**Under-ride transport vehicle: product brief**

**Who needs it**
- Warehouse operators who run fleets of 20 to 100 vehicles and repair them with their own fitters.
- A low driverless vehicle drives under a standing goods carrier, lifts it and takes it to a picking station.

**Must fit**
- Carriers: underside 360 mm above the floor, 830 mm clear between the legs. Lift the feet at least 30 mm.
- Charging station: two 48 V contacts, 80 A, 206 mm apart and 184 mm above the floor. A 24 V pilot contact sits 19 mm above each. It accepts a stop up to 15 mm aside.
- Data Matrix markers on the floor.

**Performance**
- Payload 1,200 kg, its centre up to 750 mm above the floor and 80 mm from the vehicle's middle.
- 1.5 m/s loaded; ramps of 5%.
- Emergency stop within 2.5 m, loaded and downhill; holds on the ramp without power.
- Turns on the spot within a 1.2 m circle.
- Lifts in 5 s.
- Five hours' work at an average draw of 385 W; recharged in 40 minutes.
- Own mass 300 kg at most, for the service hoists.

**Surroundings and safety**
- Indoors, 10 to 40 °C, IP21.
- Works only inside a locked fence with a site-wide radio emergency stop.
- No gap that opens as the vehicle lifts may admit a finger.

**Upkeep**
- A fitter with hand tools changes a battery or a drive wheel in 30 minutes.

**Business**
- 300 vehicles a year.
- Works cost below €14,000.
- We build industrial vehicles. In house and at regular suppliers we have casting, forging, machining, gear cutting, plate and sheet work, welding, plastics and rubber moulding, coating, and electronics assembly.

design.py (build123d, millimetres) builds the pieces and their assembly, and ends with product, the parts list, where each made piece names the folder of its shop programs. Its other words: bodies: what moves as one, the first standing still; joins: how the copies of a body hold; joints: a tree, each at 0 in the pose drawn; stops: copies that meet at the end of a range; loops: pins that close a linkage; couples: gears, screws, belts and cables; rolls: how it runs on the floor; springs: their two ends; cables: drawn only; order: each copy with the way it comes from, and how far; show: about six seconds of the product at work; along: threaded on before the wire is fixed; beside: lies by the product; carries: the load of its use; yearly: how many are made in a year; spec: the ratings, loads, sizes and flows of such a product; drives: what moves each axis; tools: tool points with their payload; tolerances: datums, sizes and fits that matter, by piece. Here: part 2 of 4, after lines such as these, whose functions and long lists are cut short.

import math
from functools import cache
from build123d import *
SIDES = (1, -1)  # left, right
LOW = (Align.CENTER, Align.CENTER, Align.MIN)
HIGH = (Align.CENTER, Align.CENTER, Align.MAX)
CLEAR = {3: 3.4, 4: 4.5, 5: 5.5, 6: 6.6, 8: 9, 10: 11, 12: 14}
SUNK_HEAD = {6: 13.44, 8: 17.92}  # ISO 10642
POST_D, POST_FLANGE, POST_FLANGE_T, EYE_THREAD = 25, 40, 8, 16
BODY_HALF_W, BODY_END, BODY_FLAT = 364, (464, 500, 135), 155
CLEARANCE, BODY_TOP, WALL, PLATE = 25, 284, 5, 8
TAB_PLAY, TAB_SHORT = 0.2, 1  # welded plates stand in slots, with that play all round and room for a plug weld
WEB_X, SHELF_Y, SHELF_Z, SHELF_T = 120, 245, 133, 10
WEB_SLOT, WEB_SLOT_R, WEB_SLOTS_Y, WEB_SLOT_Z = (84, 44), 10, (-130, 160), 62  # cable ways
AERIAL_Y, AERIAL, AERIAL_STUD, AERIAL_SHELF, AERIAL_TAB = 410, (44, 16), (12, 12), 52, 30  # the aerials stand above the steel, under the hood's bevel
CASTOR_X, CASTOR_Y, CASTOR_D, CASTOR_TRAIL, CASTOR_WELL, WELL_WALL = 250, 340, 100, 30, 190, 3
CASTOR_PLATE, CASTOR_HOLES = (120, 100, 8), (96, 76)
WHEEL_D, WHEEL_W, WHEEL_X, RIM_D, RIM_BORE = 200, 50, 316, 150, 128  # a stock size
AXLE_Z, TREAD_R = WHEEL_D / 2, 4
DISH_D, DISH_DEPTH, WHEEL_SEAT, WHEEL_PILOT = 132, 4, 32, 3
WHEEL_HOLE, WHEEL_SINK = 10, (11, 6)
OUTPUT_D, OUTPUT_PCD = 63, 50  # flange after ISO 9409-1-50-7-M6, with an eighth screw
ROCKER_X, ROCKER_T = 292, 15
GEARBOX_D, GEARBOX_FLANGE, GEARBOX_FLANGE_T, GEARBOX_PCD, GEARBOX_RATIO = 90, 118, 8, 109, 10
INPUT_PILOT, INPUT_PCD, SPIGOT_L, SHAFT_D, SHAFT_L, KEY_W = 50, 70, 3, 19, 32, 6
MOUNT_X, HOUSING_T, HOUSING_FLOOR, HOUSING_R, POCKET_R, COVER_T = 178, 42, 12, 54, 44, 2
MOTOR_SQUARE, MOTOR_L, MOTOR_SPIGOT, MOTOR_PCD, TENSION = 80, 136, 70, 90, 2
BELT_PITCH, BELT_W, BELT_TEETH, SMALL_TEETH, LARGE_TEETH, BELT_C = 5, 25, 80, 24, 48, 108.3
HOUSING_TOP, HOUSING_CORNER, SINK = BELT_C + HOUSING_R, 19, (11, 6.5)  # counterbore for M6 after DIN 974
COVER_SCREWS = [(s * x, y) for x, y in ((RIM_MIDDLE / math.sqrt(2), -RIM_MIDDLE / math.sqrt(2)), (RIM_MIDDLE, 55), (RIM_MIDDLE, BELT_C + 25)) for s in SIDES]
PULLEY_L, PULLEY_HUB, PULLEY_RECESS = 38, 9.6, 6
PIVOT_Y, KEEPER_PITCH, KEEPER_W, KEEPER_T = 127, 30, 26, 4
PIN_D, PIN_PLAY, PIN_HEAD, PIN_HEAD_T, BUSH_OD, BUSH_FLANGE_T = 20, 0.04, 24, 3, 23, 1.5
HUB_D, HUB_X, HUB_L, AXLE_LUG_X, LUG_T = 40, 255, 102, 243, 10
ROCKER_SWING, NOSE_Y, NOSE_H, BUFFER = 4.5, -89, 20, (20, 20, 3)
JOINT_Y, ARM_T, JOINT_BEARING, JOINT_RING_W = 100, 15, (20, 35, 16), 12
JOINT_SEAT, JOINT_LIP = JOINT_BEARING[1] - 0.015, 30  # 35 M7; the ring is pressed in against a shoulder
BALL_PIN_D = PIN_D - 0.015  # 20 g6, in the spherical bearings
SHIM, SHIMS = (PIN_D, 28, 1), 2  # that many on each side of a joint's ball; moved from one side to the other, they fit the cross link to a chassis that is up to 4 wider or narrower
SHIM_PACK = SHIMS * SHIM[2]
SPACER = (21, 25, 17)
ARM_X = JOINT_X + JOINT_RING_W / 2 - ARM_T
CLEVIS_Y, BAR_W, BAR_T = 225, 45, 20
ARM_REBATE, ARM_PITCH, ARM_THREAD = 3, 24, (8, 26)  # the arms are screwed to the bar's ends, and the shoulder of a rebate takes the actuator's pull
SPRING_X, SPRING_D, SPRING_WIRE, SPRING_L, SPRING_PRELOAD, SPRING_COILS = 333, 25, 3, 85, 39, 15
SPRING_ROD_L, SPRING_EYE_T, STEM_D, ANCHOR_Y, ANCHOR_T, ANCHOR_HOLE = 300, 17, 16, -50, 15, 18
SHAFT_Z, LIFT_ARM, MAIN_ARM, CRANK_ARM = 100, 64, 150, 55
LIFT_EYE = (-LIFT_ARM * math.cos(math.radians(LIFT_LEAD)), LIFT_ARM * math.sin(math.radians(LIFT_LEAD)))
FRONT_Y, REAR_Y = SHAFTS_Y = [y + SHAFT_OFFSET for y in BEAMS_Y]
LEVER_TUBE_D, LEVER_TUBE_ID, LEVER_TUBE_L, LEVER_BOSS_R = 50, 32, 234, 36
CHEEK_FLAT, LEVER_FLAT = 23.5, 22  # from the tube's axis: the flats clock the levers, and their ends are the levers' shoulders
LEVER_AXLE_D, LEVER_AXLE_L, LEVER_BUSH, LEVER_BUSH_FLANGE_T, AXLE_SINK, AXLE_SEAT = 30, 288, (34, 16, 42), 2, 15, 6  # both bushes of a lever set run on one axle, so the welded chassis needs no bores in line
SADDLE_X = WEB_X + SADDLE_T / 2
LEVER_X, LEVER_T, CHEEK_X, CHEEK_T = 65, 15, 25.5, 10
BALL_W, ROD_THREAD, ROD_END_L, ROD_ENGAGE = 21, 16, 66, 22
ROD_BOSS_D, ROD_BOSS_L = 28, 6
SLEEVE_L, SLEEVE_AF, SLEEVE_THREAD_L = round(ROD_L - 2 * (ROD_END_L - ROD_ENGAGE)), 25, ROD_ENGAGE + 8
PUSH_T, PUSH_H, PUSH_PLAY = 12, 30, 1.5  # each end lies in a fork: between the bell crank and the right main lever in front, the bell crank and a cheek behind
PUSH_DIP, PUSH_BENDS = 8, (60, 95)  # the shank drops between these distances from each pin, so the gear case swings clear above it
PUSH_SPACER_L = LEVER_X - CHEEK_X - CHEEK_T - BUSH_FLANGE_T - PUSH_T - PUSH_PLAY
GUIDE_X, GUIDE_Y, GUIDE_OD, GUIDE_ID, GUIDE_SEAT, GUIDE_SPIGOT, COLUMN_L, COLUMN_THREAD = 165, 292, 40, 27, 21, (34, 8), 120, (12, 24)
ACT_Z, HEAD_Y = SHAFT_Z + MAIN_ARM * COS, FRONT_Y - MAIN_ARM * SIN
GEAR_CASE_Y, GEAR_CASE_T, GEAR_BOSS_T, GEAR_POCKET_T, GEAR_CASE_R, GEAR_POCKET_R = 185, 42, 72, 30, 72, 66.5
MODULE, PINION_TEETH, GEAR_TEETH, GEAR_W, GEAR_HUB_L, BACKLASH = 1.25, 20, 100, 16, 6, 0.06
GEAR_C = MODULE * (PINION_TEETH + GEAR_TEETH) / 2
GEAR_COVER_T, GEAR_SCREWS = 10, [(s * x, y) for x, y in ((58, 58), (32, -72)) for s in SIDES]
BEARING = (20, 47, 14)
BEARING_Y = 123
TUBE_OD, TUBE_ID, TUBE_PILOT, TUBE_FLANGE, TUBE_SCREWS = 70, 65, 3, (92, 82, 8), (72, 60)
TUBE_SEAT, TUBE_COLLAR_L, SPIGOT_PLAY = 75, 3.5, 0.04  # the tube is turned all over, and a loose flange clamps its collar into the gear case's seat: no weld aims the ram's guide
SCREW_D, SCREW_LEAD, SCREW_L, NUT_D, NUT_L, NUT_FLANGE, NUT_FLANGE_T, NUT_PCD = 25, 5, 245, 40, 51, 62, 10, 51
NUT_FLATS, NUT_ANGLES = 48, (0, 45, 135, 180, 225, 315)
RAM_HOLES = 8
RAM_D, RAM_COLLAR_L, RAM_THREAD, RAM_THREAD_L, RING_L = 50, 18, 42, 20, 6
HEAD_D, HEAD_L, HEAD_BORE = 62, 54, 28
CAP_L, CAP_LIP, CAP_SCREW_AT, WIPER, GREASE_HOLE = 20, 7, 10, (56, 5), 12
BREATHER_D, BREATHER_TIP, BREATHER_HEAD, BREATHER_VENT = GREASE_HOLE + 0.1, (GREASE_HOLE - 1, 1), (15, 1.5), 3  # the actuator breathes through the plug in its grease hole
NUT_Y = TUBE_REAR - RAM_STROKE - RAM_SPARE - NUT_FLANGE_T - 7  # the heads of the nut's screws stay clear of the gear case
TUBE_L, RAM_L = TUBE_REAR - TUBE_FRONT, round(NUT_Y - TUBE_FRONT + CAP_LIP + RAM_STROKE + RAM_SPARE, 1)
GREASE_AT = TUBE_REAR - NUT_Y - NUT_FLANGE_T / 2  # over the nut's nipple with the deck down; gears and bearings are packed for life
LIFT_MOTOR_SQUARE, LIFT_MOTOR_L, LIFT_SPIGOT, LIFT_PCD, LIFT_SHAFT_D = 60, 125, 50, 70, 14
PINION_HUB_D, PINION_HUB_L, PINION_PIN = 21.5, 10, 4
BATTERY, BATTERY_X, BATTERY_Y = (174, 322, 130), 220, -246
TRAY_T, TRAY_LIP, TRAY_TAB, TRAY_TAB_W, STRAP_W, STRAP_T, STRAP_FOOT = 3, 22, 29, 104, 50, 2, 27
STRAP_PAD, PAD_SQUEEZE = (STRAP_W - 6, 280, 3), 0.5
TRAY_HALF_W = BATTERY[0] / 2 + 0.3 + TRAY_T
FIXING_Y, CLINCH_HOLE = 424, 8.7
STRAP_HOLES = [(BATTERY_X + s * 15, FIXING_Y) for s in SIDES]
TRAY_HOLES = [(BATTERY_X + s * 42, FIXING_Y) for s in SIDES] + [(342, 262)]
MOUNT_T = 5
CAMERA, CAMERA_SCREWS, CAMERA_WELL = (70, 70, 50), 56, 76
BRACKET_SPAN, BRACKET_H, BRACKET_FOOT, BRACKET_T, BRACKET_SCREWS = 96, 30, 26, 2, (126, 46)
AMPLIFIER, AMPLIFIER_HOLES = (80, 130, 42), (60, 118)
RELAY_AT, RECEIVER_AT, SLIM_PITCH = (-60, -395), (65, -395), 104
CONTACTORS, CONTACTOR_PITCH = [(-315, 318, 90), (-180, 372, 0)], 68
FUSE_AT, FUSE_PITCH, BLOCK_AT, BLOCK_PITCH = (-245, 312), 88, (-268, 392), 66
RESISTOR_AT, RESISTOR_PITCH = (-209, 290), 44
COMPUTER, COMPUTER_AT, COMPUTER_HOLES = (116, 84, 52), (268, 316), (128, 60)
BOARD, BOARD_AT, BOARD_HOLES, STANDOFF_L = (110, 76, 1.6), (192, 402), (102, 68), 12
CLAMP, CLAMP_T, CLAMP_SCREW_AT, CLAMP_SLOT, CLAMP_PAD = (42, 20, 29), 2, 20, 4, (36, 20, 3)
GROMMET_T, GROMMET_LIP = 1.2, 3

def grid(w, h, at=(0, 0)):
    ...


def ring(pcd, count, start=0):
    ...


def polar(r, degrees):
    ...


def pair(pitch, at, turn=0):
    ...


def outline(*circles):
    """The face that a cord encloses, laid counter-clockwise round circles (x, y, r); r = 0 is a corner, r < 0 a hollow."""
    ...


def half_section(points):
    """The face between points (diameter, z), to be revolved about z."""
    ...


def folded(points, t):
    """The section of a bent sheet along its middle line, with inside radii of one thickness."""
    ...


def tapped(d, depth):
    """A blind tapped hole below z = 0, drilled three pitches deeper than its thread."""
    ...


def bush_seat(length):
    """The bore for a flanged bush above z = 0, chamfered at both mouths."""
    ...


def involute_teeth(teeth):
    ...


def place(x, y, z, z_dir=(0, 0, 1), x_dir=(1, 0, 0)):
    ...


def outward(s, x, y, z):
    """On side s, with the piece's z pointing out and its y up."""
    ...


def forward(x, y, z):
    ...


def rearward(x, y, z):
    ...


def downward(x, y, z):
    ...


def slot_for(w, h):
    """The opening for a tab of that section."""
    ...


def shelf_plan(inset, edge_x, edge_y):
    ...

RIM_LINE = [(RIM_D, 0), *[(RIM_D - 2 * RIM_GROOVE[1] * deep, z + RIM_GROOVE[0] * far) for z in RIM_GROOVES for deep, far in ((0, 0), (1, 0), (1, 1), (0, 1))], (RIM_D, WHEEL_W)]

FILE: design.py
def make_wheel_centre():
    dish = WHEEL_W - DISH_DEPTH
    with BuildPart() as centre:
        revolve(half_section([(0, WHEEL_SEAT), (OUTPUT_D, WHEEL_SEAT), (OUTPUT_D, WHEEL_SEAT - WHEEL_PILOT + 0.5), (OUTPUT_D + 1, WHEEL_SEAT - WHEEL_PILOT), (RIM_BORE, WHEEL_SEAT - WHEEL_PILOT),
                              (RIM_BORE, 1), (RIM_BORE + 2, 0), *RIM_LINE, (DISH_D + DISH_DEPTH, WHEEL_W), (DISH_D - DISH_DEPTH, dish), (0, dish)]), Axis.Z)
        with Locations((0, 0, dish)):
            Hole(WHEEL_HOLE / 2)
            with Locations(*ring(OUTPUT_PCD, 8)):
                CounterBoreHole(CLEAR[6] / 2, WHEEL_SINK[0] / 2, WHEEL_SINK[1])
    return centre.part


def make_tyre():  # moulded onto the wheel centre's rim, which is blasted and primed for the bond; the tread is then turned true to the centre's pilot
    with BuildPart() as tyre:
        revolve(half_section([(WHEEL_D, WHEEL_W), (WHEEL_D, 0), *RIM_LINE]), Axis.Z)
        fillet(tyre.edges().filter_by(GeomType.CIRCLE).group_by(SortBy.RADIUS)[-1], TREAD_R)
    return tyre.part


def make_rocker():
    rise, boss, tip = ACT_Z - AXLE_Z, 64, NOSE_H / 2 - 3
    with BuildPart() as rocker:
        with BuildSketch():
            add(outline((NOSE_Y, -tip, 3), (-70, -NOSE_H / 2 - 8, -8), (0, 0, boss), (PIVOT_Y, 0, 30), (JOINT_Y, rise, 22),
                        (JOINT_Y - 42, boss + 20, -20), (0, 0, boss), (-70, NOSE_H / 2 + 8, -8), (NOSE_Y, tip, 3)))
            with Locations((PIVOT_Y, 0)):
                Circle(HUB_D / 2 + 0.15, mode=Mode.SUBTRACT)
        extrude(amount=ROCKER_T)
        Hole(GEARBOX_D / 2)
        with Locations(*ring(GEARBOX_PCD, 8, 22.5)):
            Hole(5 / 2)
        with Locations((JOINT_Y, rise)):
            Hole(PIN_D / 2)
    return rocker.part


def make_rocker_hub():
    with BuildPart() as hub:
        Cylinder(HUB_D / 2, HUB_L, align=LOW)
        chamfer(hub.edges().filter_by(GeomType.CIRCLE), 0.5)
        add(bush_seat(HUB_L), mode=Mode.SUBTRACT)
    return hub.part


AXLE_L, AXLE_THREAD = BODY_HALF_W - AXLE_LUG_X + 2, (5, 10)


def kept_pin(d, length):
    """A keeper on its tapped end stops it from sliding and turning."""
    with BuildPart() as pin:
        revolve(half_section([(0, 0), (d - 2, 0), (d, 1), (d, length - 0.5), (d - 1, length), (0, length)]), Axis.Z)
        with Locations((0, 0, length)):
            add(tapped(*AXLE_THREAD), mode=Mode.SUBTRACT)
    return pin.part


def make_rocker_axle():
    return kept_pin(PIN_D - PIN_PLAY, AXLE_L)


def make_axle_keeper():
    with BuildPart() as keeper:
        with BuildSketch():
            add(outline((0, 0, KEEPER_W / 2), (0, -KEEPER_PITCH, KEEPER_W / 2)))
            with Locations((0, 0), (0, -KEEPER_PITCH)):
                Circle(CLEAR[5] / 2, mode=Mode.SUBTRACT)
        extrude(amount=KEEPER_T)
    return keeper.part


MOTOR_SCREWS = ring(MOTOR_PCD, 4, 45)


def housing_outline(r, corner=None):
    corner = corner or r - HOUSING_R + HOUSING_CORNER
    top = BELT_C + r - corner
    return outline((0, 0, r), (r - corner, top, corner), (corner - r, top, corner))


def make_belt_housing():
    """Its back, which carries gearbox and motor, lies on z = 0."""
    with BuildPart() as housing:
        extrude(housing_outline(HOUSING_R), amount=HOUSING_T)
        extrude(Pos(Z=HOUSING_FLOOR) * housing_outline(POCKET_R), amount=HOUSING_T, mode=Mode.SUBTRACT)
        with Locations((0, 0, HOUSING_FLOOR)):
            Hole(INPUT_PILOT / 2)
            with Locations(*ring(INPUT_PCD, 4, 45)):
                CounterBoreHole(CLEAR[6] / 2, SINK[0] / 2, SINK[1])
        with BuildSketch():  # the motor slides in slots to tension the belt
            with Locations((0, BELT_C)):
                SlotCenterToCenter(2 * TENSION, MOTOR_SPIGOT + 0.2, rotation=90)
                with Locations(*MOTOR_SCREWS):
                    SlotCenterToCenter(2 * TENSION, CLEAR[6], rotation=90)
        extrude(amount=HOUSING_FLOOR, mode=Mode.SUBTRACT)
        with BuildSketch(Plane.XY.offset(HOUSING_FLOOR)):
            with Locations(*[(x, BELT_C + y) for x, y in MOTOR_SCREWS]):
                SlotCenterToCenter(2 * TENSION, SINK[0], rotation=90)
        extrude(amount=-SINK[1], mode=Mode.SUBTRACT)
        with Locations(*[(x, y, HOUSING_T) for x, y in COVER_SCREWS]):
            add(tapped(4, 10), mode=Mode.SUBTRACT)
    return housing.part


def make_belt_cover():
    with BuildPart() as cover:
        with BuildSketch():
            add(housing_outline(HOUSING_R))
            with Locations(*COVER_SCREWS):
                Circle(CLEAR[4] / 2, mode=Mode.SUBTRACT)
        extrude(amount=COVER_T)
    return cover.part


CLIP = {20: (19, 1.3, 1.2), 16: (15.2, 1.1, 1)}  # DIN 471: groove diameter, groove width, ring thickness


def pin_end(d, grip):
    """The end of a pin of that size, with the groove for its circlip."""
    shank, (groove, wide, _) = d - PIN_PLAY, CLIP[d]
    return [(shank, grip), (groove, grip), (groove, grip + wide), (shank, grip + wide), (shank, grip + 3.2), (shank - 1.6, grip + 4), (0, grip + 4)]


PIN_HEAD_LINE = [(0, -PIN_HEAD_T), (PIN_HEAD - 1, -PIN_HEAD_T), (PIN_HEAD, 0.5 - PIN_HEAD_T), (PIN_HEAD, 0)]


def link_pin(grip):
    """A headed pin along +z from under its head."""
    with BuildPart() as pin:
        revolve(half_section(PIN_HEAD_LINE + [(PIN_D - PIN_PLAY, 0)] + pin_end(PIN_D, grip)), Axis.Z)
    return pin.part


END_PLAY = 0.8  # outlasts the thickness of rolled plate
JOINT_PIN_X = ROCKER_X - JOINT_BEARING[2] - 2 * SHIM_PACK
SHIMS_X = [x + k * SHIM[2] for x in (ROCKER_X - SHIM_PACK, JOINT_PIN_X) for k in range(SHIMS)]
STEM_AT = SPRING_X - SPRING_EYE_T / 2 - JOINT_PIN_X
STEM_GRIP = STEM_AT + SPRING_EYE_T + END_PLAY
PUSH_GRIP = LEVER_X + LEVER_T - CHEEK_X + END_PLAY
HEAD_PIN_X = CHEEK_X + CHEEK_T
CLEVIS_GAP = BAR_T + BUSH_FLANGE_T + 1
CLEVIS_LUGS, CLEVIS_TAB = (CLEVIS_GAP - BAR_T / 2 - 0.5, -BAR_T / 2 - 0.5 - LUG_T), 30  # their undersides, above the actuator's axis
CLEVIS_GRIP = CLEVIS_GAP + 2 * LUG_T + END_PLAY


def make_joint_pin():  # the one circlip at its tip holds spring rod, spacer, rocker, shims and cross arm
    d = BALL_PIN_D
    with BuildPart() as pin:
        revolve(half_section(PIN_HEAD_LINE + [(d, 0), (d, STEM_AT - 0.5), (d - 1, STEM_AT), (STEM_D - PIN_PLAY, STEM_AT)] + pin_end(STEM_D, STEM_GRIP)), Axis.Z)
    return pin.part


def spacer_tube(length):
    with BuildPart() as spacer:
        Cylinder(SPACER[1] / 2, length, align=LOW)
        Hole(SPACER[0] / 2)
    return spacer.part


def make_pin_spacer():
    return spacer_tube(SPACER[2])


def make_push_spacer():
    return spacer_tube(PUSH_SPACER_L)


def make_push_pin():
    return link_pin(PUSH_GRIP)


def make_head_pin():
    return kept_pin(BALL_PIN_D, 2 * HEAD_PIN_X)


def make_clevis_pin():
    return link_pin(CLEVIS_GRIP)


ARM_L, ARM_SCREWS, BAR_END = CLEVIS_Y + BAR_W / 2 - JOINT_Y, pair(ARM_PITCH, (CLEVIS_Y - JOINT_Y, 0)), ARM_X + ARM_REBATE


def cross_arm_outline():
    return outline((0, 0, 28), (ARM_L - 4, -16, 4), (ARM_L - 4, 16, 4))


def make_cross_arm():
    with BuildPart() as arm:
        extrude(cross_arm_outline(), amount=ARM_T)
        with Locations((ARM_L, 0)):
            Box(2 * BAR_W, 4 * BAR_T, ARM_REBATE, align=LOW, mode=Mode.SUBTRACT)
        with Locations(*ARM_SCREWS):
            Hole(CLEAR[ARM_THREAD[0]] / 2)
        with Locations((0, 0, ARM_T)):
            CounterBoreHole(JOINT_LIP / 2, JOINT_SEAT / 2, JOINT_RING_W)
    return arm.part


def make_cross_bar():
    with BuildPart() as bar:
        Box(2 * BAR_END, BAR_W, BAR_T, align=LOW)
        add(bush_seat(BAR_T), mode=Mode.SUBTRACT)
        with Locations(*[outward(s, BAR_END, e * ARM_PITCH / 2, BAR_T / 2) for s in SIDES for e in SIDES]):
            add(tapped(*ARM_THREAD), mode=Mode.SUBTRACT)
    return bar.part


def make_wheel_spring():  # a coil spring between the anchor and the spring rod's nut
    with BuildPart() as spring:
        Cylinder(SPRING_D / 2, SPRING_L, align=LOW)
        Hole(SPRING_D / 2 - SPRING_WIRE)
    return spring.part


# ---------------------------------------------------------------- lift linkage

LEVER_SEAT = LEVER_BUSH[1] - LEVER_BUSH_FLANGE_T + 0.5
LEVER_FLATS = ((CHEEK_FLAT, CHEEK_X), (LEVER_FLAT, LEVER_X))


def make_lever_tube():
    end, seat = LEVER_TUBE_L / 2, LEVER_BUSH[0]
    with BuildPart() as tube:
        half = [(LEVER_TUBE_ID, end - LEVER_SEAT), (seat, end - LEVER_SEAT), (seat, end - LEVER_BUSH_FLANGE_T), (seat + 2 * LEVER_BUSH_FLANGE_T, end), (LEVER_TUBE_D - 2, end), (LEVER_TUBE_D, end - 1)]
        revolve(half_section(half + [(d, -z) for d, z in half[::-1]]), Axis.Z)
        with Locations(*[place(flat, 0, s * start, (0, 0, s)) for flat, start in LEVER_FLATS for s in SIDES]):
            Box(LEVER_TUBE_D, LEVER_TUBE_D, end, align=(Align.MIN, Align.CENTER, Align.MIN), mode=Mode.SUBTRACT)
    return tube.part


def lever_bore(flat):
    """The hole by which a lever sits on the tube."""
    with BuildSketch(mode=Mode.PRIVATE) as bore:
        Circle(LEVER_TUBE_D / 2 + 0.15)
        with Locations((flat + 0.15, 0)):
            Rectangle(LEVER_TUBE_D, LEVER_TUBE_D, align=(Align.MIN, Align.CENTER), mode=Mode.SUBTRACT)
    return bore.sketch


def make_lever_axle():
    d, end = LEVER_AXLE_D - PIN_PLAY, LEVER_AXLE_L / 2
    with BuildPart() as axle:
        revolve(half_section([(0, -end), (d - 2, -end), (d, 1 - end), (d, end - 1), (d - 2, end), (0, end)]), Axis.Z)
        with Locations(*[rearward(0, LEVER_AXLE_D / 2, s * SADDLE_X) for s in SIDES]):
            CounterBoreHole(CLEAR[8] / 2, AXLE_SINK / 2, LEVER_AXLE_D / 2 - AXLE_SEAT)
    return axle.part


def make_lift_lever():
    with BuildPart() as lever:
        with BuildSketch():
            add(outline((0, 0, LEVER_BOSS_R), (*LIFT_EYE, 20)))
            add(lever_bore(LEVER_FLAT), mode=Mode.SUBTRACT)
        extrude(amount=LEVER_T)
        with Locations(LIFT_EYE):
            Hole(ROD_THREAD / 2)
    return lever.part


def make_bell_crank():
    with BuildPart() as crank:
        with BuildSketch():
            add(outline((0, 0, LEVER_BOSS_R), (0, CRANK_ARM, 20), (*LIFT_EYE, 20)))
            add(lever_bore(LEVER_FLAT), mode=Mode.SUBTRACT)
        extrude(amount=LEVER_T)
        with Locations(LIFT_EYE):
            Hole(ROD_THREAD / 2)
        with Locations((0, CRANK_ARM)):
            Hole(PIN_D / 2)
    return crank.part


def make_main_lever():
    with BuildPart() as lever:
        with BuildSketch():
            add(outline((0, 0, LEVER_BOSS_R), (0, MAIN_ARM, 22)))
            add(lever_bore(CHEEK_FLAT), mode=Mode.SUBTRACT)
        extrude(amount=CHEEK_T)
        with Locations((0, MAIN_ARM), (0, CRANK_ARM)):
            Hole(PIN_D / 2)
        with Locations((0, MAIN_ARM - KEEPER_PITCH)):
            Hole(5 / 2)
    return lever.part


def make_crank_cheek():
    with BuildPart() as cheek:
        with BuildSketch():
            add(outline((0, 0, LEVER_BOSS_R), (0, CRANK_ARM, 20)))
            add(lever_bore(CHEEK_FLAT), mode=Mode.SUBTRACT)
        extrude(amount=CHEEK_T)
        with Locations((0, CRANK_ARM)):
            Hole(PIN_D / 2)
    return cheek.part


def make_push_rod():
    span, (near, far) = REAR_Y - FRONT_Y, PUSH_BENDS
    middle = [(0, 0), (near, 0), (far, -PUSH_DIP), (span - far, -PUSH_DIP), (span - near, 0), (span, 0)]
    with BuildPart() as rod:
        with BuildSketch() as flat:
            Polygon(*[(x, y - PUSH_H / 2) for x, y in middle], *[(x, y + PUSH_H / 2) for x, y in reversed(middle)], align=None)
            with Locations((0, 0), (span, 0)):
                Circle(21)
            fillet(flat.vertices().filter_by(lambda v: abs(v.Y) > 1), 20)
        extrude(amount=PUSH_T)
        with Locations((0, 0), (span, 0)):
            add(bush_seat(PUSH_T), mode=Mode.SUBTRACT)
    return rod.part


def make_lift_rod_sleeve():  # a turnbuckle, tapped left-hand below and right-hand above: a sixth of a turn levels its corner by 0.7
    with BuildPart() as sleeve:
        with BuildSketch():
            RegularPolygon(SLEEVE_AF / 2, 6, major_radius=False)
        extrude(amount=SLEEVE_L)
        with Locations((0, 0, SLEEVE_L), downward(0, 0, 0)):
            add(tapped(ROD_THREAD, SLEEVE_THREAD_L), mode=Mode.SUBTRACT)
    return sleeve.part


def make_rod_boss():  # welded to its lever and tapped with it
    with BuildPart() as boss:
        Cylinder(ROD_BOSS_D / 2, ROD_BOSS_L, align=LOW)
        Hole(ROD_THREAD / 2)
    return boss.part


# ---------------------------------------------------------------- lift actuator; its pieces have z pointing forward

LIFT_MOTOR_SCREWS = [(x, y - GEAR_C) for x, y in ring(LIFT_PCD, 4, 45)]
BEARING_SEAT = GEAR_CASE_Y - BEARING_Y  # depth of the bearings' shoulder in the gear case
CLIP_GROOVE = (49.5, 1.85)  # DIN 472, 47 x 1.75
PINION_POCKET_R, BEARING_LIP_D, PINION_WAY_D = 20, 38, 32


def gear_case_outline(waist=True):
    r, corner, foot = GEAR_CASE_R, 14, -GEAR_C - 20
    half = [(29, foot, 12), *[(53, -66, -12)] * waist, (0, 0, r), (r - corner, r - corner, corner)]
    return outline(*half, *[(-x, y, radius) for x, y, radius in half[::-1]])


def gear_pocket_outline():
    neck = PINION_POCKET_R + 10
    return outline((0, -GEAR_C, PINION_POCKET_R), (neck, -GEAR_C + 3, -10), (0, 0, GEAR_POCKET_R), (-neck, -GEAR_C + 3, -10))


def make_gear_case():
    with BuildPart() as case:
        extrude(gear_case_outline(), amount=GEAR_CASE_T)
        with BuildSketch():
            RectangleRounded(*TUBE_FLANGE[:2], 8)
        extrude(amount=GEAR_BOSS_T)
        extrude(gear_pocket_outline(), amount=GEAR_POCKET_T, mode=Mode.SUBTRACT)
        Cylinder(BEARING[1] / 2, BEARING_SEAT, align=LOW, mode=Mode.SUBTRACT)
        with Locations((0, 0, BEARING_SEAT - 2 * BEARING[2])):
            Cylinder(CLIP_GROOVE[0] / 2, CLIP_GROOVE[1], align=HIGH, mode=Mode.SUBTRACT)
        with Locations((0, 0, GEAR_BOSS_T)):
            CounterBoreHole(BEARING_LIP_D / 2, TUBE_SEAT / 2, TUBE_PILOT)
            with Locations(*grid(*TUBE_SCREWS)):
                add(tapped(6, 14), mode=Mode.SUBTRACT)
        with Locations((0, -GEAR_C, GEAR_CASE_T)):
            CounterBoreHole(PINION_WAY_D / 2, LIFT_SPIGOT / 2, SPIGOT_L + 0.5)
        with Locations(*[(x, y, GEAR_CASE_T) for x, y in LIFT_MOTOR_SCREWS]):
            add(tapped(5, 14), mode=Mode.SUBTRACT)
        with Locations(*[downward(x, y, 0) for x, y in GEAR_SCREWS]):
            add(tapped(6, 18), mode=Mode.SUBTRACT)
    return case.part


def make_gear_cover():
    with BuildPart() as cover:
        extrude(gear_case_outline(), amount=GEAR_COVER_T)
        with Locations(*GEAR_SCREWS):
            Hole(CLEAR[6] / 2)
        with Locations(*[(0, y + LUG_T / 2) for y in CLEVIS_LUGS]):
            Box(*slot_for(CLEVIS_TAB, LUG_T), GEAR_COVER_T, align=LOW, mode=Mode.SUBTRACT)
    return cover.part


def make_clevis_lug():
    root = GEAR_CASE_Y + GEAR_COVER_T - CLEVIS_Y
    with BuildPart() as lug:
        with BuildSketch():
            add(outline((-36, root, 0), (36, root, 0), (0, 0, 22)))
            with Locations((0, root)):
                Rectangle(CLEVIS_TAB, 2 * (GEAR_COVER_T - 2 * TAB_SHORT))
        extrude(amount=LUG_T)
        Hole(PIN_D / 2)
    return lug.part


GEAR_HUB_D, KEYWAY_TOP = 30, BEARING[0] / 2 + 2.8  # keyway after DIN 6885


def make_spindle_gear():
    with BuildPart() as gear:
        extrude(involute_teeth(GEAR_TEETH), amount=GEAR_W)
        Cylinder(GEAR_HUB_D / 2, GEAR_W + GEAR_HUB_L, align=LOW)
        Hole(BEARING[0] / 2)
        Box(KEYWAY_TOP, KEY_W, GEAR_W + GEAR_HUB_L, align=(Align.MIN, Align.CENTER, Align.MIN), mode=Mode.SUBTRACT)
    return gear.part


PINION_PIN_AT = GEAR_W + PINION_HUB_L / 2

def make_pinion():
    with BuildPart() as pinion:
        extrude(involute_teeth(PINION_TEETH), amount=GEAR_W)
        Cylinder(PINION_HUB_D / 2, GEAR_W + PINION_HUB_L, align=LOW)
        Hole(LIFT_SHAFT_D / 2)
        with Locations(place(0, 0, PINION_PIN_AT, (1, 0, 0), (0, 1, 0))):
            Hole(PINION_PIN / 2)
    return pinion.part


RAM_BORE, RAM_TAPPED = NUT_D + 0.1, RAM_THREAD_L + 5


def make_ram():
    with BuildPart() as ram:
        revolve(half_section([(RAM_BORE + 1, 0), (NUT_FLANGE, 0), (NUT_FLANGE, RAM_COLLAR_L), (RAM_D, RAM_COLLAR_L), (RAM_D, RAM_L - 1), (RAM_D - 2, RAM_L), (RAM_THREAD, RAM_L),
                              (RAM_THREAD, RAM_L - RAM_TAPPED), (RAM_BORE, RAM_L - RAM_TAPPED), (RAM_BORE, 0.5)]), Axis.Z)
        with Locations(*[downward(x, y, 0) for x, y in ring(NUT_PCD, RAM_HOLES)]):
            add(tapped(6, 12), mode=Mode.SUBTRACT)
    return ram.part


def make_piston_ring():
    with BuildPart() as piston:
        Cylinder(TUBE_ID / 2 - 0.25, RING_L, align=LOW)
        Hole(RAM_D / 2 - 0.04)
    return piston.part


HEAD_EYE = NUT_Y - RAM_L - HEAD_Y  # from the ram's end to the pin
HEAD_FLATS, HEAD_HOLLOW, HEAD_RELIEF = 2 * CHEEK_X - 2, RAM_THREAD_L, (39.5, 4)  # the flats bear the nut's torque on the main levers, and leave room for the 0.7 degrees that the cross link yaws it by
HEAD_MOUTH, HEAD_SEAT_AT = JOINT_BEARING[1] + 1, (HEAD_FLATS - JOINT_RING_W) / 2


def make_swivel_head():
    with BuildPart() as head:
        revolve(half_section([(HEAD_BORE, -RAM_THREAD_L), (RAM_THREAD - 2, -RAM_THREAD_L), (RAM_THREAD, 1 - RAM_THREAD_L), (RAM_THREAD, -HEAD_RELIEF[1]), (HEAD_RELIEF[0], -HEAD_RELIEF[1]), (HEAD_RELIEF[0], 0),
                              (HEAD_D, 0), (HEAD_D, HEAD_L - 4), (HEAD_D - 8, HEAD_L), (0, HEAD_L), (0, HEAD_HOLLOW - RAM_THREAD_L), (HEAD_BORE, HEAD_HOLLOW - RAM_THREAD_L)]), Axis.Z)
        Box(HEAD_FLATS, 2 * HEAD_D, 4 * HEAD_L, mode=Mode.INTERSECT)
        with Locations(outward(1, HEAD_FLATS / 2, 0, HEAD_EYE)):  # seat of the spherical bearing
            CounterBoreHole(JOINT_LIP / 2, JOINT_SEAT / 2, HEAD_SEAT_AT + JOINT_RING_W)
            Cylinder(HEAD_MOUTH / 2, HEAD_SEAT_AT, align=HIGH, mode=Mode.SUBTRACT)
    return head.part


def cap_screw_places(r, z):
    return [place(*polar(r, a), z, (*polar(1, a), 0), (0, 0, 1)) for a in (45, 135, 225, 315)]


def make_actuator_tube():
    collar = TUBE_SEAT - SPIGOT_PLAY
    with BuildPart() as tube:
        revolve(half_section([(TUBE_ID, 0), (collar - 1, 0), (collar, 0.5), (collar, TUBE_COLLAR_L), (TUBE_OD, TUBE_COLLAR_L), (TUBE_OD, TUBE_L - 0.4), (TUBE_OD - 0.8, TUBE_L),
                              (TUBE_ID + 1, TUBE_L), (TUBE_ID, TUBE_L - 0.5)]), Axis.Z)
        with Locations(*cap_screw_places(0, TUBE_L - CAP_SCREW_AT)):
            Cylinder(CLEAR[5] / 2, TUBE_OD, align=LOW, mode=Mode.SUBTRACT)
        with Locations(rearward(0, 0, GREASE_AT)):
            Cylinder(GREASE_HOLE / 2, TUBE_OD, align=LOW, mode=Mode.SUBTRACT)
    return tube.part


def make_tube_flange():
    with BuildPart() as flange:
        with BuildSketch():
            RectangleRounded(*TUBE_FLANGE[:2], 8)
            Circle(TUBE_OD / 2 + 0.5, mode=Mode.SUBTRACT)
        extrude(amount=TUBE_FLANGE[2])
        with Locations(*grid(*TUBE_SCREWS)):
            Hole(CLEAR[6] / 2)
    return flange.part


def make_guide_cap():
    bore, d = RAM_D + 0.1, TUBE_ID - SPIGOT_PLAY
    with BuildPart() as cap:
        revolve(half_section([(bore + 1, -CAP_L), (d - 1, -CAP_L), (d, 0.5 - CAP_L), (d, 0), (TUBE_OD, 0), (TUBE_OD, CAP_LIP),
                              (WIPER[0] + 0.6, CAP_LIP), (WIPER[0], CAP_LIP - 0.3), (WIPER[0], 0), (bore, 0), (bore, 0.5 - CAP_L)]), Axis.Z)
        with Locations(*cap_screw_places(0, -CAP_SCREW_AT)):
            Cylinder(5 / 2, TUBE_OD, align=LOW, mode=Mode.SUBTRACT)
    return cap.part


# ---------------------------------------------------------------- carriers of the electrics

TRAY_LINE = [(t * (TRAY_HALF_W - TRAY_T / 2), z) for t, z in ((-1, TRAY_LIP), (-1, TRAY_T / 2), (1, TRAY_T / 2), (1, TRAY_LIP))]
STRAP_Y = FIXING_Y + BATTERY_Y  # from the battery's middle to the strap's screws
STRAP_SCREWS = [(x - BATTERY_X, e * STRAP_Y) for e in (-1, 1) for x, _ in STRAP_HOLES]
TRAY_SCREWS = [(x - BATTERY_X, -STRAP_Y) for x, _ in TRAY_HOLES[:2]]


def tray_tabs():
    half = BATTERY[1] / 2 + TRAY_TAB
    with BuildSketch(mode=Mode.PRIVATE) as tabs:
        add(outline(*[(x * (w / 2 - 8), y * (half - 8), 8) for x, y, w in ((-1, -1, TRAY_TAB_W), (1, -1, TRAY_TAB_W), (1, 1, STRAP_W + 10), (-1, 1, STRAP_W + 10))]))
    return tabs.sketch


def make_battery_tray():
    section, tabs = folded(TRAY_LINE, TRAY_T), tray_tabs()
    with BuildPart() as tray:
        extrude(Plane.XZ * section, amount=BATTERY[1] / 2, both=True)
        extrude(tabs, amount=TRAY_T)
        with Locations(*TRAY_SCREWS, *STRAP_SCREWS[:2]):
            Hole(CLEAR[6] / 2)
        with Locations(*STRAP_SCREWS[2:]):
            Hole(CLINCH_HOLE / 2)
    return tray.part


def hat_line(span, height, foot, t):
    """The middle line of a hat section with that clear span and overall height."""
    half = [(span / 2 + t / 2, height - t / 2), (span / 2 + t / 2, t / 2), (span / 2 + foot, t / 2)]
    return [(-x, z) for x, z in half[::-1]] + half


STRAP_LINE = hat_line(BATTERY[1] + 1, BATTERY[2] + STRAP_PAD[2] - PAD_SQUEEZE + STRAP_T, STRAP_FOOT, STRAP_T)
BRACKET_LINE = hat_line(BRACKET_SPAN, BRACKET_H, BRACKET_FOOT, BRACKET_T)


def make_battery_strap():
    section = folded(STRAP_LINE, STRAP_T)
    with BuildPart() as strap:
        extrude(Plane.YZ * section, amount=STRAP_W / 2, both=True)
        with Locations(*STRAP_SCREWS):
            Hole(CLEAR[6] / 2)
    return strap.part


def make_strap_pad():
    with BuildPart() as pad:
        with BuildSketch():
            RectangleRounded(*STRAP_PAD[:2], 5)
        extrude(amount=STRAP_PAD[2])
    return pad.part


CLAMP_LINE = [(-CLAMP[0], CLAMP_T / 2), (-CLAMP_T / 2, CLAMP_T / 2), (-CLAMP_T / 2, CLAMP[2])]


def make_cable_clamp():  # slides down a web onto the cables
    section = folded(CLAMP_LINE, CLAMP_T)
    with BuildPart() as clamp:
        extrude(Plane.XZ * section, amount=CLAMP[1] / 2, both=True)
        with BuildSketch(Plane.YZ):
            with Locations((0, CLAMP_SCREW_AT)):
                SlotCenterToCenter(CLAMP_SLOT, CLEAR[5], rotation=90)
        extrude(amount=-CLAMP_T, mode=Mode.SUBTRACT)
    return clamp.part


def make_clamp_pad():
    with BuildPart() as pad:
        with BuildSketch():
            RectangleRounded(*CLAMP_PAD[:2], 2)
        extrude(amount=CLAMP_PAD[2])
    return pad.part


LENS_HOLE = 58


def make_camera_bracket():
    section = folded(BRACKET_LINE, BRACKET_T)
    with BuildPart() as bracket:
        extrude(Plane.XZ * section, amount=CAMERA[1] / 2, both=True)
        Hole(LENS_HOLE / 2)
        with Locations(*grid(CAMERA_SCREWS, CAMERA_SCREWS)):
            Hole(CLEAR[4] / 2)
        with Locations(*grid(*BRACKET_SCREWS)):
            Hole(CLEAR[5] / 2)
    return bracket.part


POWER_SCREWS = [p for x, y, turn in CONTACTORS for p in pair(CONTACTOR_PITCH, (x, y), turn)] + pair(FUSE_PITCH, FUSE_AT, 90) + pair(BLOCK_PITCH, BLOCK_AT) + pair(RESISTOR_PITCH, RESISTOR_AT, 90)
COMPUTER_SCREWS, STANDOFFS = grid(*COMPUTER_HOLES, COMPUTER_AT), grid(*BOARD_HOLES, BOARD_AT)


def mounting_plate(m4, m3=()):
    flat = shelf_plan(WALL + 9, WEB_X + PLATE + 4, SHELF_Y + 4)
    with BuildPart() as plate:
        with BuildSketch():
            add(flat)
            add(outline((WEB_X, SHELF_Y, 0), (GUIDE_X + 29, SHELF_Y, 0), (GUIDE_X + 9, GUIDE_Y + 9, 20), (WEB_X, GUIDE_Y + 29, 0)), mode=Mode.SUBTRACT)
            with Locations(*TRAY_HOLES):
                Circle(CLEAR[6] / 2, mode=Mode.SUBTRACT)
        extrude(amount=MOUNT_T)
        for d, holes in ((4, m4), (3, m3)):
            if holes:
                with Locations(*holes):
                    Hole(d / 2)
    return plate.part


def make_control_tray():
    return mounting_plate(COMPUTER_SCREWS, STANDOFFS)


def make_power_tray():  # lies turned over, on the right
    return mounting_plate([(-x, y) for x, y in POWER_SCREWS])


def make_interface_board():
    with BuildPart() as board:
        with BuildSketch():
            Rectangle(*BOARD[:2])
            with Locations(*grid(*BOARD_HOLES)):
                Circle(3.2 / 2, mode=Mode.SUBTRACT)
        extrude(amount=BOARD[2])
    return board.part


# ---------------------------------------------------------------- standard parts

HEADS = {"ISO4762": {3: (5.5, 3, 2.5), 4: (7, 4, 3), 5: (8.5, 5, 4), 6: (10, 6, 5), 8: (13, 8, 6), 12: (18, 12, 10)},
         "ISO7380": {4: (7.6, 2.2, 2.5), 5: (9.5, 2.75, 3), 6: (10.5, 3.3, 4)}, "ISO10642": {6: (SUNK_HEAD[6], 3.72, 4), 8: (SUNK_HEAD[8], 4.96, 5)}, "ISO4017": {16: (24, 10, 0)}}


@cache
def make_screw(name):
    kind, size = name.split(" M")
    d, length = map(int, size.split("x"))
    head, high, key = HEADS[kind][d]
    shank = [(0, -length), (d - 1, -length), (d, 0.5 - length)]
    top = 0 if kind == "ISO10642" else high
    with BuildPart() as screw:
        revolve(half_section(shank + {"ISO4762": [(d, 0), (head, 0), (head, 0.9 * high), (head - 0.2 * high, high), (0, high)],
                                      "ISO7380": [(d, 0), (head, 0), (head, 0.15 * high), (0.8 * head, 0.65 * high), (0.42 * head, high), (0, high)],
                                      "ISO10642": [(d, -high), (head, 0), (0, 0)], "ISO4017": [(d, 0), (0, 0)]}[kind]), Axis.Z)
        with BuildSketch(Plane.XY.offset(top)):
            RegularPolygon((key or head) / 2, 6, major_radius=False)
        extrude(amount=-0.55 * high if key else -high, mode=Mode.SUBTRACT if key else Mode.ADD)
    return screw.part


@cache
def make_nut(d, across, high, with_insert=0):
    with BuildPart() as nut:
        with BuildSketch():
            RegularPolygon(across / 2, 6, major_radius=False)
            Circle(d / 2, mode=Mode.SUBTRACT)
        extrude(amount=high)
        if with_insert:
            Cylinder(0.45 * across, with_insert, align=LOW)
            Hole(d / 2)
    return nut.part


def make_clinch_nut():
    with BuildPart() as nut:
        revolve(half_section([(6, -0.9), (CLINCH_HOLE, -0.9), (CLINCH_HOLE, 0), (11, 0), (11, 4), (6, 4)]), Axis.Z)
    return nut.part


def make_grommet():
    with BuildPart() as strip:
        for grow, low, high in ((0, 0, PLATE), (GROMMET_LIP, -GROMMET_T, 0), (GROMMET_LIP, PLATE, PLATE + GROMMET_T)):
            with BuildSketch(Plane.XY.offset(low)):
                RectangleRounded(WEB_SLOT[0] + 2 * grow, WEB_SLOT[1] + 2 * grow, WEB_SLOT_R + grow)
                RectangleRounded(WEB_SLOT[0] - 2 * GROMMET_T, WEB_SLOT[1] - 2 * GROMMET_T, WEB_SLOT_R - GROMMET_T, mode=Mode.SUBTRACT)
            extrude(amount=high - low)
        Box(2, WEB_SLOT[1], 4 * PLATE, align=(Align.CENTER, Align.MIN, Align.CENTER), mode=Mode.SUBTRACT)  # its ends meet at the top
    return strip.part


@cache
def make_ring(bore, outside, high):
    with BuildPart() as plain:
        Cylinder(outside / 2, high, align=LOW)
        Hole(bore / 2)
    return plain.part


@cache
def make_flanged_bush(bore, outside, length, flange, t=BUSH_FLANGE_T):
    with BuildPart() as bush:
        end = t - length
        revolve(half_section([(bore, end), (outside - 0.5, end), (outside, end + 0.6), (outside, 0), (flange, 0), (flange, t), (bore + t, t), (bore, t / 2)]), Axis.Z)
        fillet(bush.edges().filter_by(GeomType.CIRCLE).filter_by_position(Axis.Z, -0.01, 0.01).sort_by(SortBy.RADIUS)[0], t)
    return bush.part


def make_grease_plug():  # without the filter in its vent
    wall = (TUBE_OD - TUBE_ID) / 2
    with BuildPart() as plug:
        revolve(half_section([(0, -wall), (BREATHER_TIP[0], -wall), (BREATHER_D, BREATHER_TIP[1] - wall), (BREATHER_D, 0), (BREATHER_HEAD[0], 0), BREATHER_HEAD, (0, BREATHER_HEAD[1])]), Axis.Z)
        Hole(BREATHER_VENT / 2)
    return plug.part


@cache
def make_circlip(d):
    groove, _, thick = CLIP[d]
    lug, width, hole, lug_w, gap = {20: (4, 2.6, 2, 4, 3.6), 16: (3.7, 2.2, 1.7, 3.4, 3.3)}[d]
    inner, across = groove / 2, (gap + lug_w) / 2
    with BuildPart() as clip:
        with BuildSketch():
            with Locations((0, 0.2 * width)):
                Circle(inner + 0.8 * width)
            with Locations(*pair(2 * across, (0, -0.6 * inner))):
                Rectangle(lug_w, inner + lug, align=(Align.CENTER, Align.MAX))
            Circle(inner + lug, mode=Mode.INTERSECT)
            Circle(inner, mode=Mode.SUBTRACT)
            Rectangle(gap, inner + 2 * lug, align=(Align.CENTER, Align.MAX), mode=Mode.SUBTRACT)
            with Locations(*pair(2 * across, (0, -math.sqrt((inner + lug - hole) ** 2 - across ** 2)))):  # for the pliers
                Circle(hole / 2, mode=Mode.SUBTRACT)
        extrude(amount=thick)
    return clip.part


def make_bore_circlip():
    with BuildPart() as clip:
        with BuildSketch():
            Circle(CLIP_GROOVE[0] / 2)
            with Locations((0, -0.9)):
                Circle(CLIP_GROOVE[0] / 2 - 3.5, mode=Mode.SUBTRACT)
            Rectangle(7.3, CLIP_GROOVE[0], align=(Align.CENTER, Align.MAX), mode=Mode.SUBTRACT)
        extrude(amount=1.75)
    return clip.part


def make_eye_bolt():  # DIN 580 M16
    with BuildPart() as bolt:
        revolve(half_section([(0, -27), (EYE_THREAD - 2.4, -27), (EYE_THREAD, -25.8), (EYE_THREAD, 0), (35, 0), (35, 5.4), (8, 12), (0, 12)]), Axis.Z)
        with Locations(forward(0, 0, 30.5)):
            Torus(24.5, 7)
    return bolt.part


def make_rod_end():  # ISO 12240-4, series K, M16; its bore lies along y
    with BuildPart() as eye:
        with Locations(forward(0, 0, 0)):
            Cylinder(21, 15)
        fillet(eye.edges().filter_by(GeomType.CIRCLE), 2)
        revolve(half_section([(0, -17.6), (18.5, -17.6), (18, -23), (ROD_THREAD, -26), (ROD_THREAD, 2 - ROD_END_L), (ROD_THREAD - 2.8, -ROD_END_L), (0, -ROD_END_L)]), Axis.Z)
        Sphere(14.32, mode=Mode.SUBTRACT)
    return eye.part


def ball(d, bore, width):
    """Its bore lies along y."""
    with BuildPart() as inner:
        Sphere(d / 2)
        Box(d, width, d, mode=Mode.INTERSECT)
        with Locations(forward(0, 0, 0)):
            Hole(bore / 2)
    return inner.part


def make_joint_ring():  # spherical plain bearing GE 20
    with BuildPart() as outer:
        Cylinder(JOINT_BEARING[1] / 2, JOINT_RING_W)
        Sphere(14.53, mode=Mode.SUBTRACT)
    return outer.part


def make_bearing_ring(inner):  # angular contact bearing 7204; the balls are counted with the inner ring
    bore, outside, wide = BEARING
    race = [(29, 0), (29, 2.5), (39, 2.5), (39, wide - 2.5), (29, wide - 2.5), (29, wide)]
    groove = [(36, 0), (36, 2.4), (39.1, 2.4), (39.1, wide - 2.4), (36, wide - 2.4), (36, wide)]
    with BuildPart() as bearing:
        revolve(half_section([(bore, wide), (bore, 0)] + race if inner else [(outside, wide), (outside, 0)] + groove), Axis.Z)
    return bearing.part


def make_lock_nut():  # KM 4
    with BuildPart() as nut:
        with BuildSketch():
            Circle(16)
            Circle(BEARING[0] / 2, mode=Mode.SUBTRACT)
            with PolarLocations(16, 4):
                Rectangle(4, 4, mode=Mode.SUBTRACT)
        extrude(amount=6)
    return nut.part


JOURNAL_L = 2 * BEARING[2] + GEAR_HUB_L + GEAR_W
KEY_L, KEY_AT = 14, 10 - JOURNAL_L


def make_ball_screw():
    """Its shoulder lies on z = 0, the thread above, the journal below."""
    with BuildPart() as screw:
        revolve(half_section([(0, -JOURNAL_L - 9), (BEARING[0] - 1, -JOURNAL_L - 9), (BEARING[0], -JOURNAL_L - 8.5), (BEARING[0], 0), (SCREW_D, 0), (SCREW_D, SCREW_L - 1), (SCREW_D - 2, SCREW_L), (0, SCREW_L)]), Axis.Z)
        with BuildSketch(Plane((BEARING[0] / 2 - 3.5, 0, KEY_AT), (0, 0, 1), (1, 0, 0))):
            SlotOverall(KEY_L, KEY_W)
        extrude(amount=KEY_W, mode=Mode.SUBTRACT)
    return screw.part


def make_key():
    with BuildPart() as key:
        with BuildSketch():
            SlotOverall(KEY_L, KEY_W)
        extrude(amount=KEY_W)
    return key.part


def make_ball_nut():  # DIN 69051, form B
    with BuildPart() as nut:
        Cylinder(NUT_FLANGE / 2, NUT_FLANGE_T, align=HIGH)
        Box(NUT_FLANGE, NUT_FLATS, NUT_FLANGE_T, align=HIGH, mode=Mode.INTERSECT)
        with Locations(*[polar(NUT_PCD / 2, a) for a in NUT_ANGLES]):
            Hole(CLEAR[6] / 2)
        Cylinder(NUT_D / 2, NUT_L - NUT_FLANGE_T, align=LOW)
        chamfer(nut.edges().filter_by(GeomType.CIRCLE).sort_by(Axis.Z)[-1], 0.8)
        Hole(SCREW_D / 2 + 0.2)
        with Locations(rearward(0, NUT_FLATS / 2, -NUT_FLANGE_T / 2)):  # funnel nipple
            Cylinder(4, 4, align=LOW)
    return nut.part


def make_spring_pin():
    with BuildPart() as pin:
        Cylinder(PINION_PIN / 2, 20, align=HIGH)
        chamfer(pin.edges().filter_by(GeomType.CIRCLE), 0.75, 0.4)
        Hole(PINION_PIN / 2 - 0.8)
        Box(0.48, PINION_PIN, 20, align=(Align.CENTER, Align.MAX, Align.MAX), mode=Mode.SUBTRACT)
    return pin.part


# ---------------------------------------------------------------- bought drive parts

GEARBOX_L = WHEEL_X + WHEEL_SEAT - MOUNT_X  # from the input face to the output face
GEARBOX_SEAT = ROCKER_X - MOUNT_X
GEARBOX_SPLIT = 60  # where input shaft and planet carrier meet
SEAL_D = 35  # the shaft seals lie 1 behind the shafts' shoulders, clear of the pulleys' hubs


def make_gearbox_case():
    flange, nose = GEARBOX_SEAT - GEARBOX_FLANGE_T, GEARBOX_L - 7
    with BuildPart() as case:
        revolve(half_section([(25.2, 1 - SPIGOT_L), (SEAL_D, 1 - SPIGOT_L), (SEAL_D, -SPIGOT_L), (INPUT_PILOT - 1, -SPIGOT_L), (INPUT_PILOT - 0.02, 0.5 - SPIGOT_L), (INPUT_PILOT - 0.02, 0), (GEARBOX_D, 0), (GEARBOX_D, 24), (GEARBOX_D - 6, 27), (GEARBOX_D - 6, 55),
                              (GEARBOX_D, 58), (GEARBOX_D, flange), (GEARBOX_FLANGE, flange), (GEARBOX_FLANGE, GEARBOX_SEAT), (GEARBOX_D - 0.02, GEARBOX_SEAT), (GEARBOX_D - 0.02, nose - 1), (GEARBOX_D - 2, nose),
                              (OUTPUT_D + 0.1, nose), (OUTPUT_D + 0.1, nose - 20), (72.1, nose - 20), (72.1, GEARBOX_SPLIT), (40.1, GEARBOX_SPLIT), (40.1, 10), (25.2, 10)]), Axis.Z)
        with Locations(*ring(GEARBOX_PCD, 8, 22.5)):
            Hole(CLEAR[5] / 2)
        with Locations(*ring(INPUT_PCD, 4, 45)):
            Cylinder(6 / 2, 14, align=LOW, mode=Mode.SUBTRACT)
    return case.part


def make_gearbox_output():
    d = OUTPUT_D - 0.02
    with BuildPart() as output:
        revolve(half_section([(0, GEARBOX_SPLIT + 0.2), (72, GEARBOX_SPLIT + 0.2), (72, GEARBOX_L - 27.2), (d, GEARBOX_L - 27.2), (d, GEARBOX_L - 0.5), (d - 1, GEARBOX_L), (0, GEARBOX_L)]), Axis.Z)
        with Locations(*[(x, y, GEARBOX_L) for x, y in ring(OUTPUT_PCD, 8)]):
            Hole(6 / 2, 14)
    return output.part


def keyed_shaft(inside):
    """A shaft end with its key and tapped centre, pointing to -z; inside: its section within the case."""
    end = -SPIGOT_L - SHAFT_L
    with BuildPart() as shaft:
        revolve(half_section([(0, end), (SHAFT_D - 1, end), (SHAFT_D, end + 0.5), (SHAFT_D, -SPIGOT_L), (25, -SPIGOT_L)] + inside), Axis.Z)
        with BuildSketch(Plane((0, 0, end + SHAFT_L / 2), (0, 0, 1), (1, 0, 0))):
            SlotOverall(25, KEY_W)
        extrude(amount=SHAFT_D / 2 + 2.5)
        with Locations((0, 0, end)):
            Cylinder(6 / 2, 14, align=LOW, mode=Mode.SUBTRACT)
    return shaft.part


def make_gearbox_input():
    return keyed_shaft([(25, 10.2), (40, 10.2), (40, GEARBOX_SPLIT - 0.2), (0, GEARBOX_SPLIT - 0.2)])


def rotor_room(shaft, rotor, length, gap=0.0):
    return [(shaft + gap, 14 - gap), (rotor + 3 * gap, 14 - gap), (rotor + 3 * gap, length + gap), (0, length + gap)]


def servo_case(square, length, spigot, shaft, rotor, plug_turn):
    """Flange on z = 0, the body above it, with the power and the encoder plug."""
    stack = round(0.55 * length)
    with BuildPart() as case:
        with BuildSketch():
            RectangleRounded(square, square, 4)
        extrude(amount=6)
        with BuildSketch():
            Rectangle(square, square)
            with Locations(*grid(square, square)):
                RectangleRounded(0.37 * square, 0.37 * square, 5, mode=Mode.SUBTRACT)
        extrude(amount=length - 22)
        Cylinder(square / 2 - 2, length, align=LOW)  # brake and encoder
        Cylinder(spigot / 2 - 0.01, SPIGOT_L, align=HIGH)
        with Locations(*[Rot(Z=plug_turn) * Pos(0, square / 2 + 8, z) for z in (stack, length - 34)]):
            Box(30, 18, 18)
        revolve(half_section([(0, -SPIGOT_L), (SEAL_D, -SPIGOT_L), (SEAL_D, 1 - SPIGOT_L), (shaft + 0.2, 1 - SPIGOT_L)] + rotor_room(shaft, rotor, stack, 0.2)), Axis.Z, mode=Mode.SUBTRACT)
    return case.part


def make_drive_motor():
    case = servo_case(MOTOR_SQUARE, MOTOR_L, MOTOR_SPIGOT, 25, 46, 0)
    with BuildPart() as motor:
        add(case)
        with Locations(*MOTOR_SCREWS):
            Cylinder(7, 12, align=LOW)
            Hole(6 / 2)
    return motor.part


def make_drive_rotor():
    return keyed_shaft(rotor_room(25, 46, round(0.55 * MOTOR_L)))


def make_lift_motor():
    case = servo_case(LIFT_MOTOR_SQUARE, LIFT_MOTOR_L, LIFT_SPIGOT, LIFT_SHAFT_D, 34, -90)
    with BuildPart() as motor:
        add(case)
        with Locations(*ring(LIFT_PCD, 4, 45)):
            Hole(CLEAR[5] / 2)
    return motor.part


LIFT_SHAFT_L = GEAR_CASE_T - (BEARING_SEAT - JOURNAL_L)


def make_lift_rotor():
    with BuildPart() as rotor:
        revolve(half_section([(0, -LIFT_SHAFT_L), (LIFT_SHAFT_D - 1, -LIFT_SHAFT_L), (LIFT_SHAFT_D, 0.5 - LIFT_SHAFT_L)] + rotor_room(LIFT_SHAFT_D, 34, round(0.55 * LIFT_MOTOR_L))), Axis.Z)
        with Locations(place(0, 0, PINION_PIN_AT - LIFT_SHAFT_L, (1, 0, 0), (0, 1, 0))):
            Hole(PINION_PIN / 2)
    return rotor.part


pitch_r = lambda teeth: teeth * BELT_PITCH / (2 * math.pi)
BELT_LAND, BELT_BACK, BELT_TOOTH = 0.6, 1.2, ((-1.45, 0), (-0.8, 1.8), (0.8, 1.8), (1.45, 0))  # HTD 5M
BELT_LEAN = math.asin((pitch_r(LARGE_TEETH) - pitch_r(SMALL_TEETH)) / BELT_C)
BELT_RUN = BELT_C * math.cos(BELT_LEAN)
BELT_LOOP = 2 * BELT_RUN + pitch_r(LARGE_TEETH) * (math.pi + 2 * BELT_LEAN) + pitch_r(SMALL_TEETH) * (math.pi - 2 * BELT_LEAN)


def on_belt(s, h):
    """The point s along the belt from the bottom of the large pulley, h outside the pitch line."""
    s = (s * BELT_LOOP / (BELT_PITCH * BELT_TEETH)) % BELT_LOOP
    side, s = (1, s) if s <= BELT_LOOP / 2 else (-1, BELT_LOOP - s)
    large, small = pitch_r(LARGE_TEETH), pitch_r(SMALL_TEETH)
    wrap = large * (math.pi / 2 + BELT_LEAN)
    if s < wrap:
        return side * (large + h) * math.sin(s / large), -(large + h) * math.cos(s / large)
    if s < wrap + BELT_RUN:
        return side * ((large + h) * math.cos(BELT_LEAN) - (s - wrap) * math.sin(BELT_LEAN)), (large + h) * math.sin(BELT_LEAN) + (s - wrap) * math.cos(BELT_LEAN)
    a = (BELT_LOOP / 2 - s) / small
    return side * (small + h) * math.sin(a), BELT_C + (small + h) * math.cos(a)


def make_belt():
    inside = [on_belt(k * BELT_PITCH + u, -BELT_LAND + 0.1 - depth) for k in range(BELT_TEETH) for u, depth in BELT_TOOTH]
    with BuildPart() as belt:
        with BuildSketch():
            add(outline((0, 0, pitch_r(LARGE_TEETH) + BELT_BACK), (0, BELT_C, pitch_r(SMALL_TEETH) + BELT_BACK)))
            Polygon(*inside, align=None, mode=Mode.SUBTRACT)
        extrude(amount=BELT_W)
    return belt.part


def make_pulley(teeth):
    """Its hub's end lies on z = 0."""
    r = pitch_r(teeth) - BELT_LAND
    grooves = [polar(r - depth, 360 * (k + u / BELT_PITCH) / teeth) for k in range(teeth) for u, depth in ((-1.75, 0), (-1.2, 2.1), (1.2, 2.1), (1.75, 0))]
    with BuildPart() as pulley:
        Cylinder(15, PULLEY_HUB, align=LOW)
        with BuildSketch(Plane.XY.offset(PULLEY_HUB)):
            Polygon(*grooves, align=None)
        extrude(amount=PULLEY_L - PULLEY_HUB)
        with Locations((0, 0, PULLEY_HUB), (0, 0, PULLEY_L - 1.2)):
            Cylinder(r + 3, 1.2, align=LOW)
        with Locations((0, 0, PULLEY_L)):
            CounterBoreHole(SHAFT_D / 2, 13.5, PULLEY_RECESS - 0.5)
        Box(SHAFT_D / 2 + 2.8, KEY_W, PULLEY_L, align=(Align.MIN, Align.CENTER, Align.MIN), mode=Mode.SUBTRACT)
    return pulley.part


def make_spring_rod():  # swing bolt DIN 444 M16; its bore lies along x
    with BuildPart() as rod:
        Sphere(STEM_D)
        Box(SPRING_EYE_T, 2 * STEM_D, 2 * STEM_D, mode=Mode.INTERSECT)
        revolve(half_section([(0, 0), (STEM_D, 0), (STEM_D, SPRING_ROD_L - 1.2), (STEM_D - 2.4, SPRING_ROD_L), (0, SPRING_ROD_L)]), Axis.Z)
        with Locations(outward(1, 0, 0, 0)):
            Hole(STEM_D / 2)
    return rod.part


CASTOR_DROP = SHELF_Z - CASTOR_D / 2


def make_castor_plate():
    with BuildPart() as plate:
        with BuildSketch():
            RectangleRounded(*CASTOR_PLATE[:2], 10)
            with Locations(*grid(*CASTOR_HOLES)):
                Circle(CLEAR[8] / 2, mode=Mode.SUBTRACT)
        extrude(amount=-CASTOR_PLATE[2])
        revolve(half_section([(0, -1), (80, -1), (80, -15), (24, -15), (24, -22), (34, -22), (34, -26), (0, -26)]), Axis.Z)  # upper race and king pin
    return plate.part


def make_castor_fork():
    with BuildPart() as fork:
        with Locations((0, 0, -15.1)):
            Cylinder(41, 16, align=HIGH)
        with BuildSketch(Plane.YZ):
            add(outline((CASTOR_TRAIL, -CASTOR_DROP, 20), (36, -30, 0), (-30, -30, 0)))
            with Locations((CASTOR_TRAIL, -CASTOR_DROP)):
                Circle(10.05, mode=Mode.SUBTRACT)
        extrude(amount=7, both=True)
        revolve(half_section([(0, -15), (24.1, -15), (24.1, -21.9), (34.2, -21.9), (34.2, -26.2), (0, -26.2)]), Axis.Z, mode=Mode.SUBTRACT)
    return fork.part


def make_castor_wheels():
    r = CASTOR_D
    half = [(20, 7.2), (r - 6, 7.2), (r, 10), (r, 34), (r - 6, 37), (r - 22, 37), (r - 28, 31), (36, 31), (36, 37), (0, 37)]
    with BuildPart() as wheels:
        revolve(half_section([(d, -z) for d, z in half[::-1]] + half), Axis.Z)
    return wheels.part



def cased(size, flange, holes, d, sockets):
    """A case on a 4 thick mounting flange; sockets (x, y, length, width) stand 8 high on its top."""
    with BuildPart() as unit:
        with BuildSketch():
            RectangleRounded(*flange, 3)
            with Locations(*holes):
                Circle(CLEAR[d] / 2, mode=Mode.SUBTRACT)
        extrude(amount=4)
        with BuildSketch():
            RectangleRounded(*size[:2], 3)
        extrude(amount=size[2])
        for x, y, length, width in sockets:
            with Locations((x, y, size[2])):
                Box(length, width, 8, align=LOW)
    return unit.part


def finned(sockets, side_plugs):
    case = cased((AMPLIFIER[0], AMPLIFIER[1] - 26, AMPLIFIER[2]), AMPLIFIER[:2], grid(*AMPLIFIER_HOLES), 5, sockets)
    with BuildPart() as unit:
        add(case)
        with Locations((0, 0, AMPLIFIER[2])):
            with GridLocations(8, 0, 5, 1):
                Box(4, AMPLIFIER[1], 12, mode=Mode.SUBTRACT)
        with Locations(*[(-AMPLIFIER[0] / 2 - 5, y, 23) for y in side_plugs]):
            Box(10, 36, 30)
    return unit.part


def make_amplifier():
    return finned([(x, 0, 14, 36) for x in (-30, 30)], (-19, 19))


def make_converter():
    return finned([(30, 0, 14, 36)], (0,))


def make_safety_relay():
    return cased((45, 90, 110), (45, SLIM_PITCH + 12), pair(SLIM_PITCH, (0, 0), 90), 5, [(0, y, 40, 14) for y in (-32, -11, 11, 32)])


def make_stop_receiver():
    return cased((64, 90, 120), (64, SLIM_PITCH + 12), pair(SLIM_PITCH, (0, 0), 90), 5, [(-12, 28, 24, 18), (16, 10, 8, 8)])


def make_aerial():
    with BuildPart() as aerial:
        Cylinder(AERIAL[0] / 2, AERIAL[1], align=LOW)
        fillet(aerial.edges().sort_by(Axis.Z)[-1], 8)
        Cylinder(AERIAL_STUD[0] / 2, AERIAL_STUD[1], align=HIGH)
    return aerial.part


def make_precharge_resistor():
    return cased((16, 30, 14), (16, RESISTOR_PITCH + 10), pair(RESISTOR_PITCH, (0, 0), 90), 4, [])


def make_computer():
    case = cased(COMPUTER, (COMPUTER_HOLES[0] + 10, COMPUTER[1]), grid(*COMPUTER_HOLES), 4, [*[(x, 32, 22, 14) for x in (-40, -13, 14)], (40, 32, 8, 8)])
    with BuildPart() as computer:
        add(case)
        with Locations((0, -14, COMPUTER[2])):
            with GridLocations(0, 9, 1, 6):
                Box(COMPUTER[0], 4, 10, mode=Mode.SUBTRACT)
    return computer.part
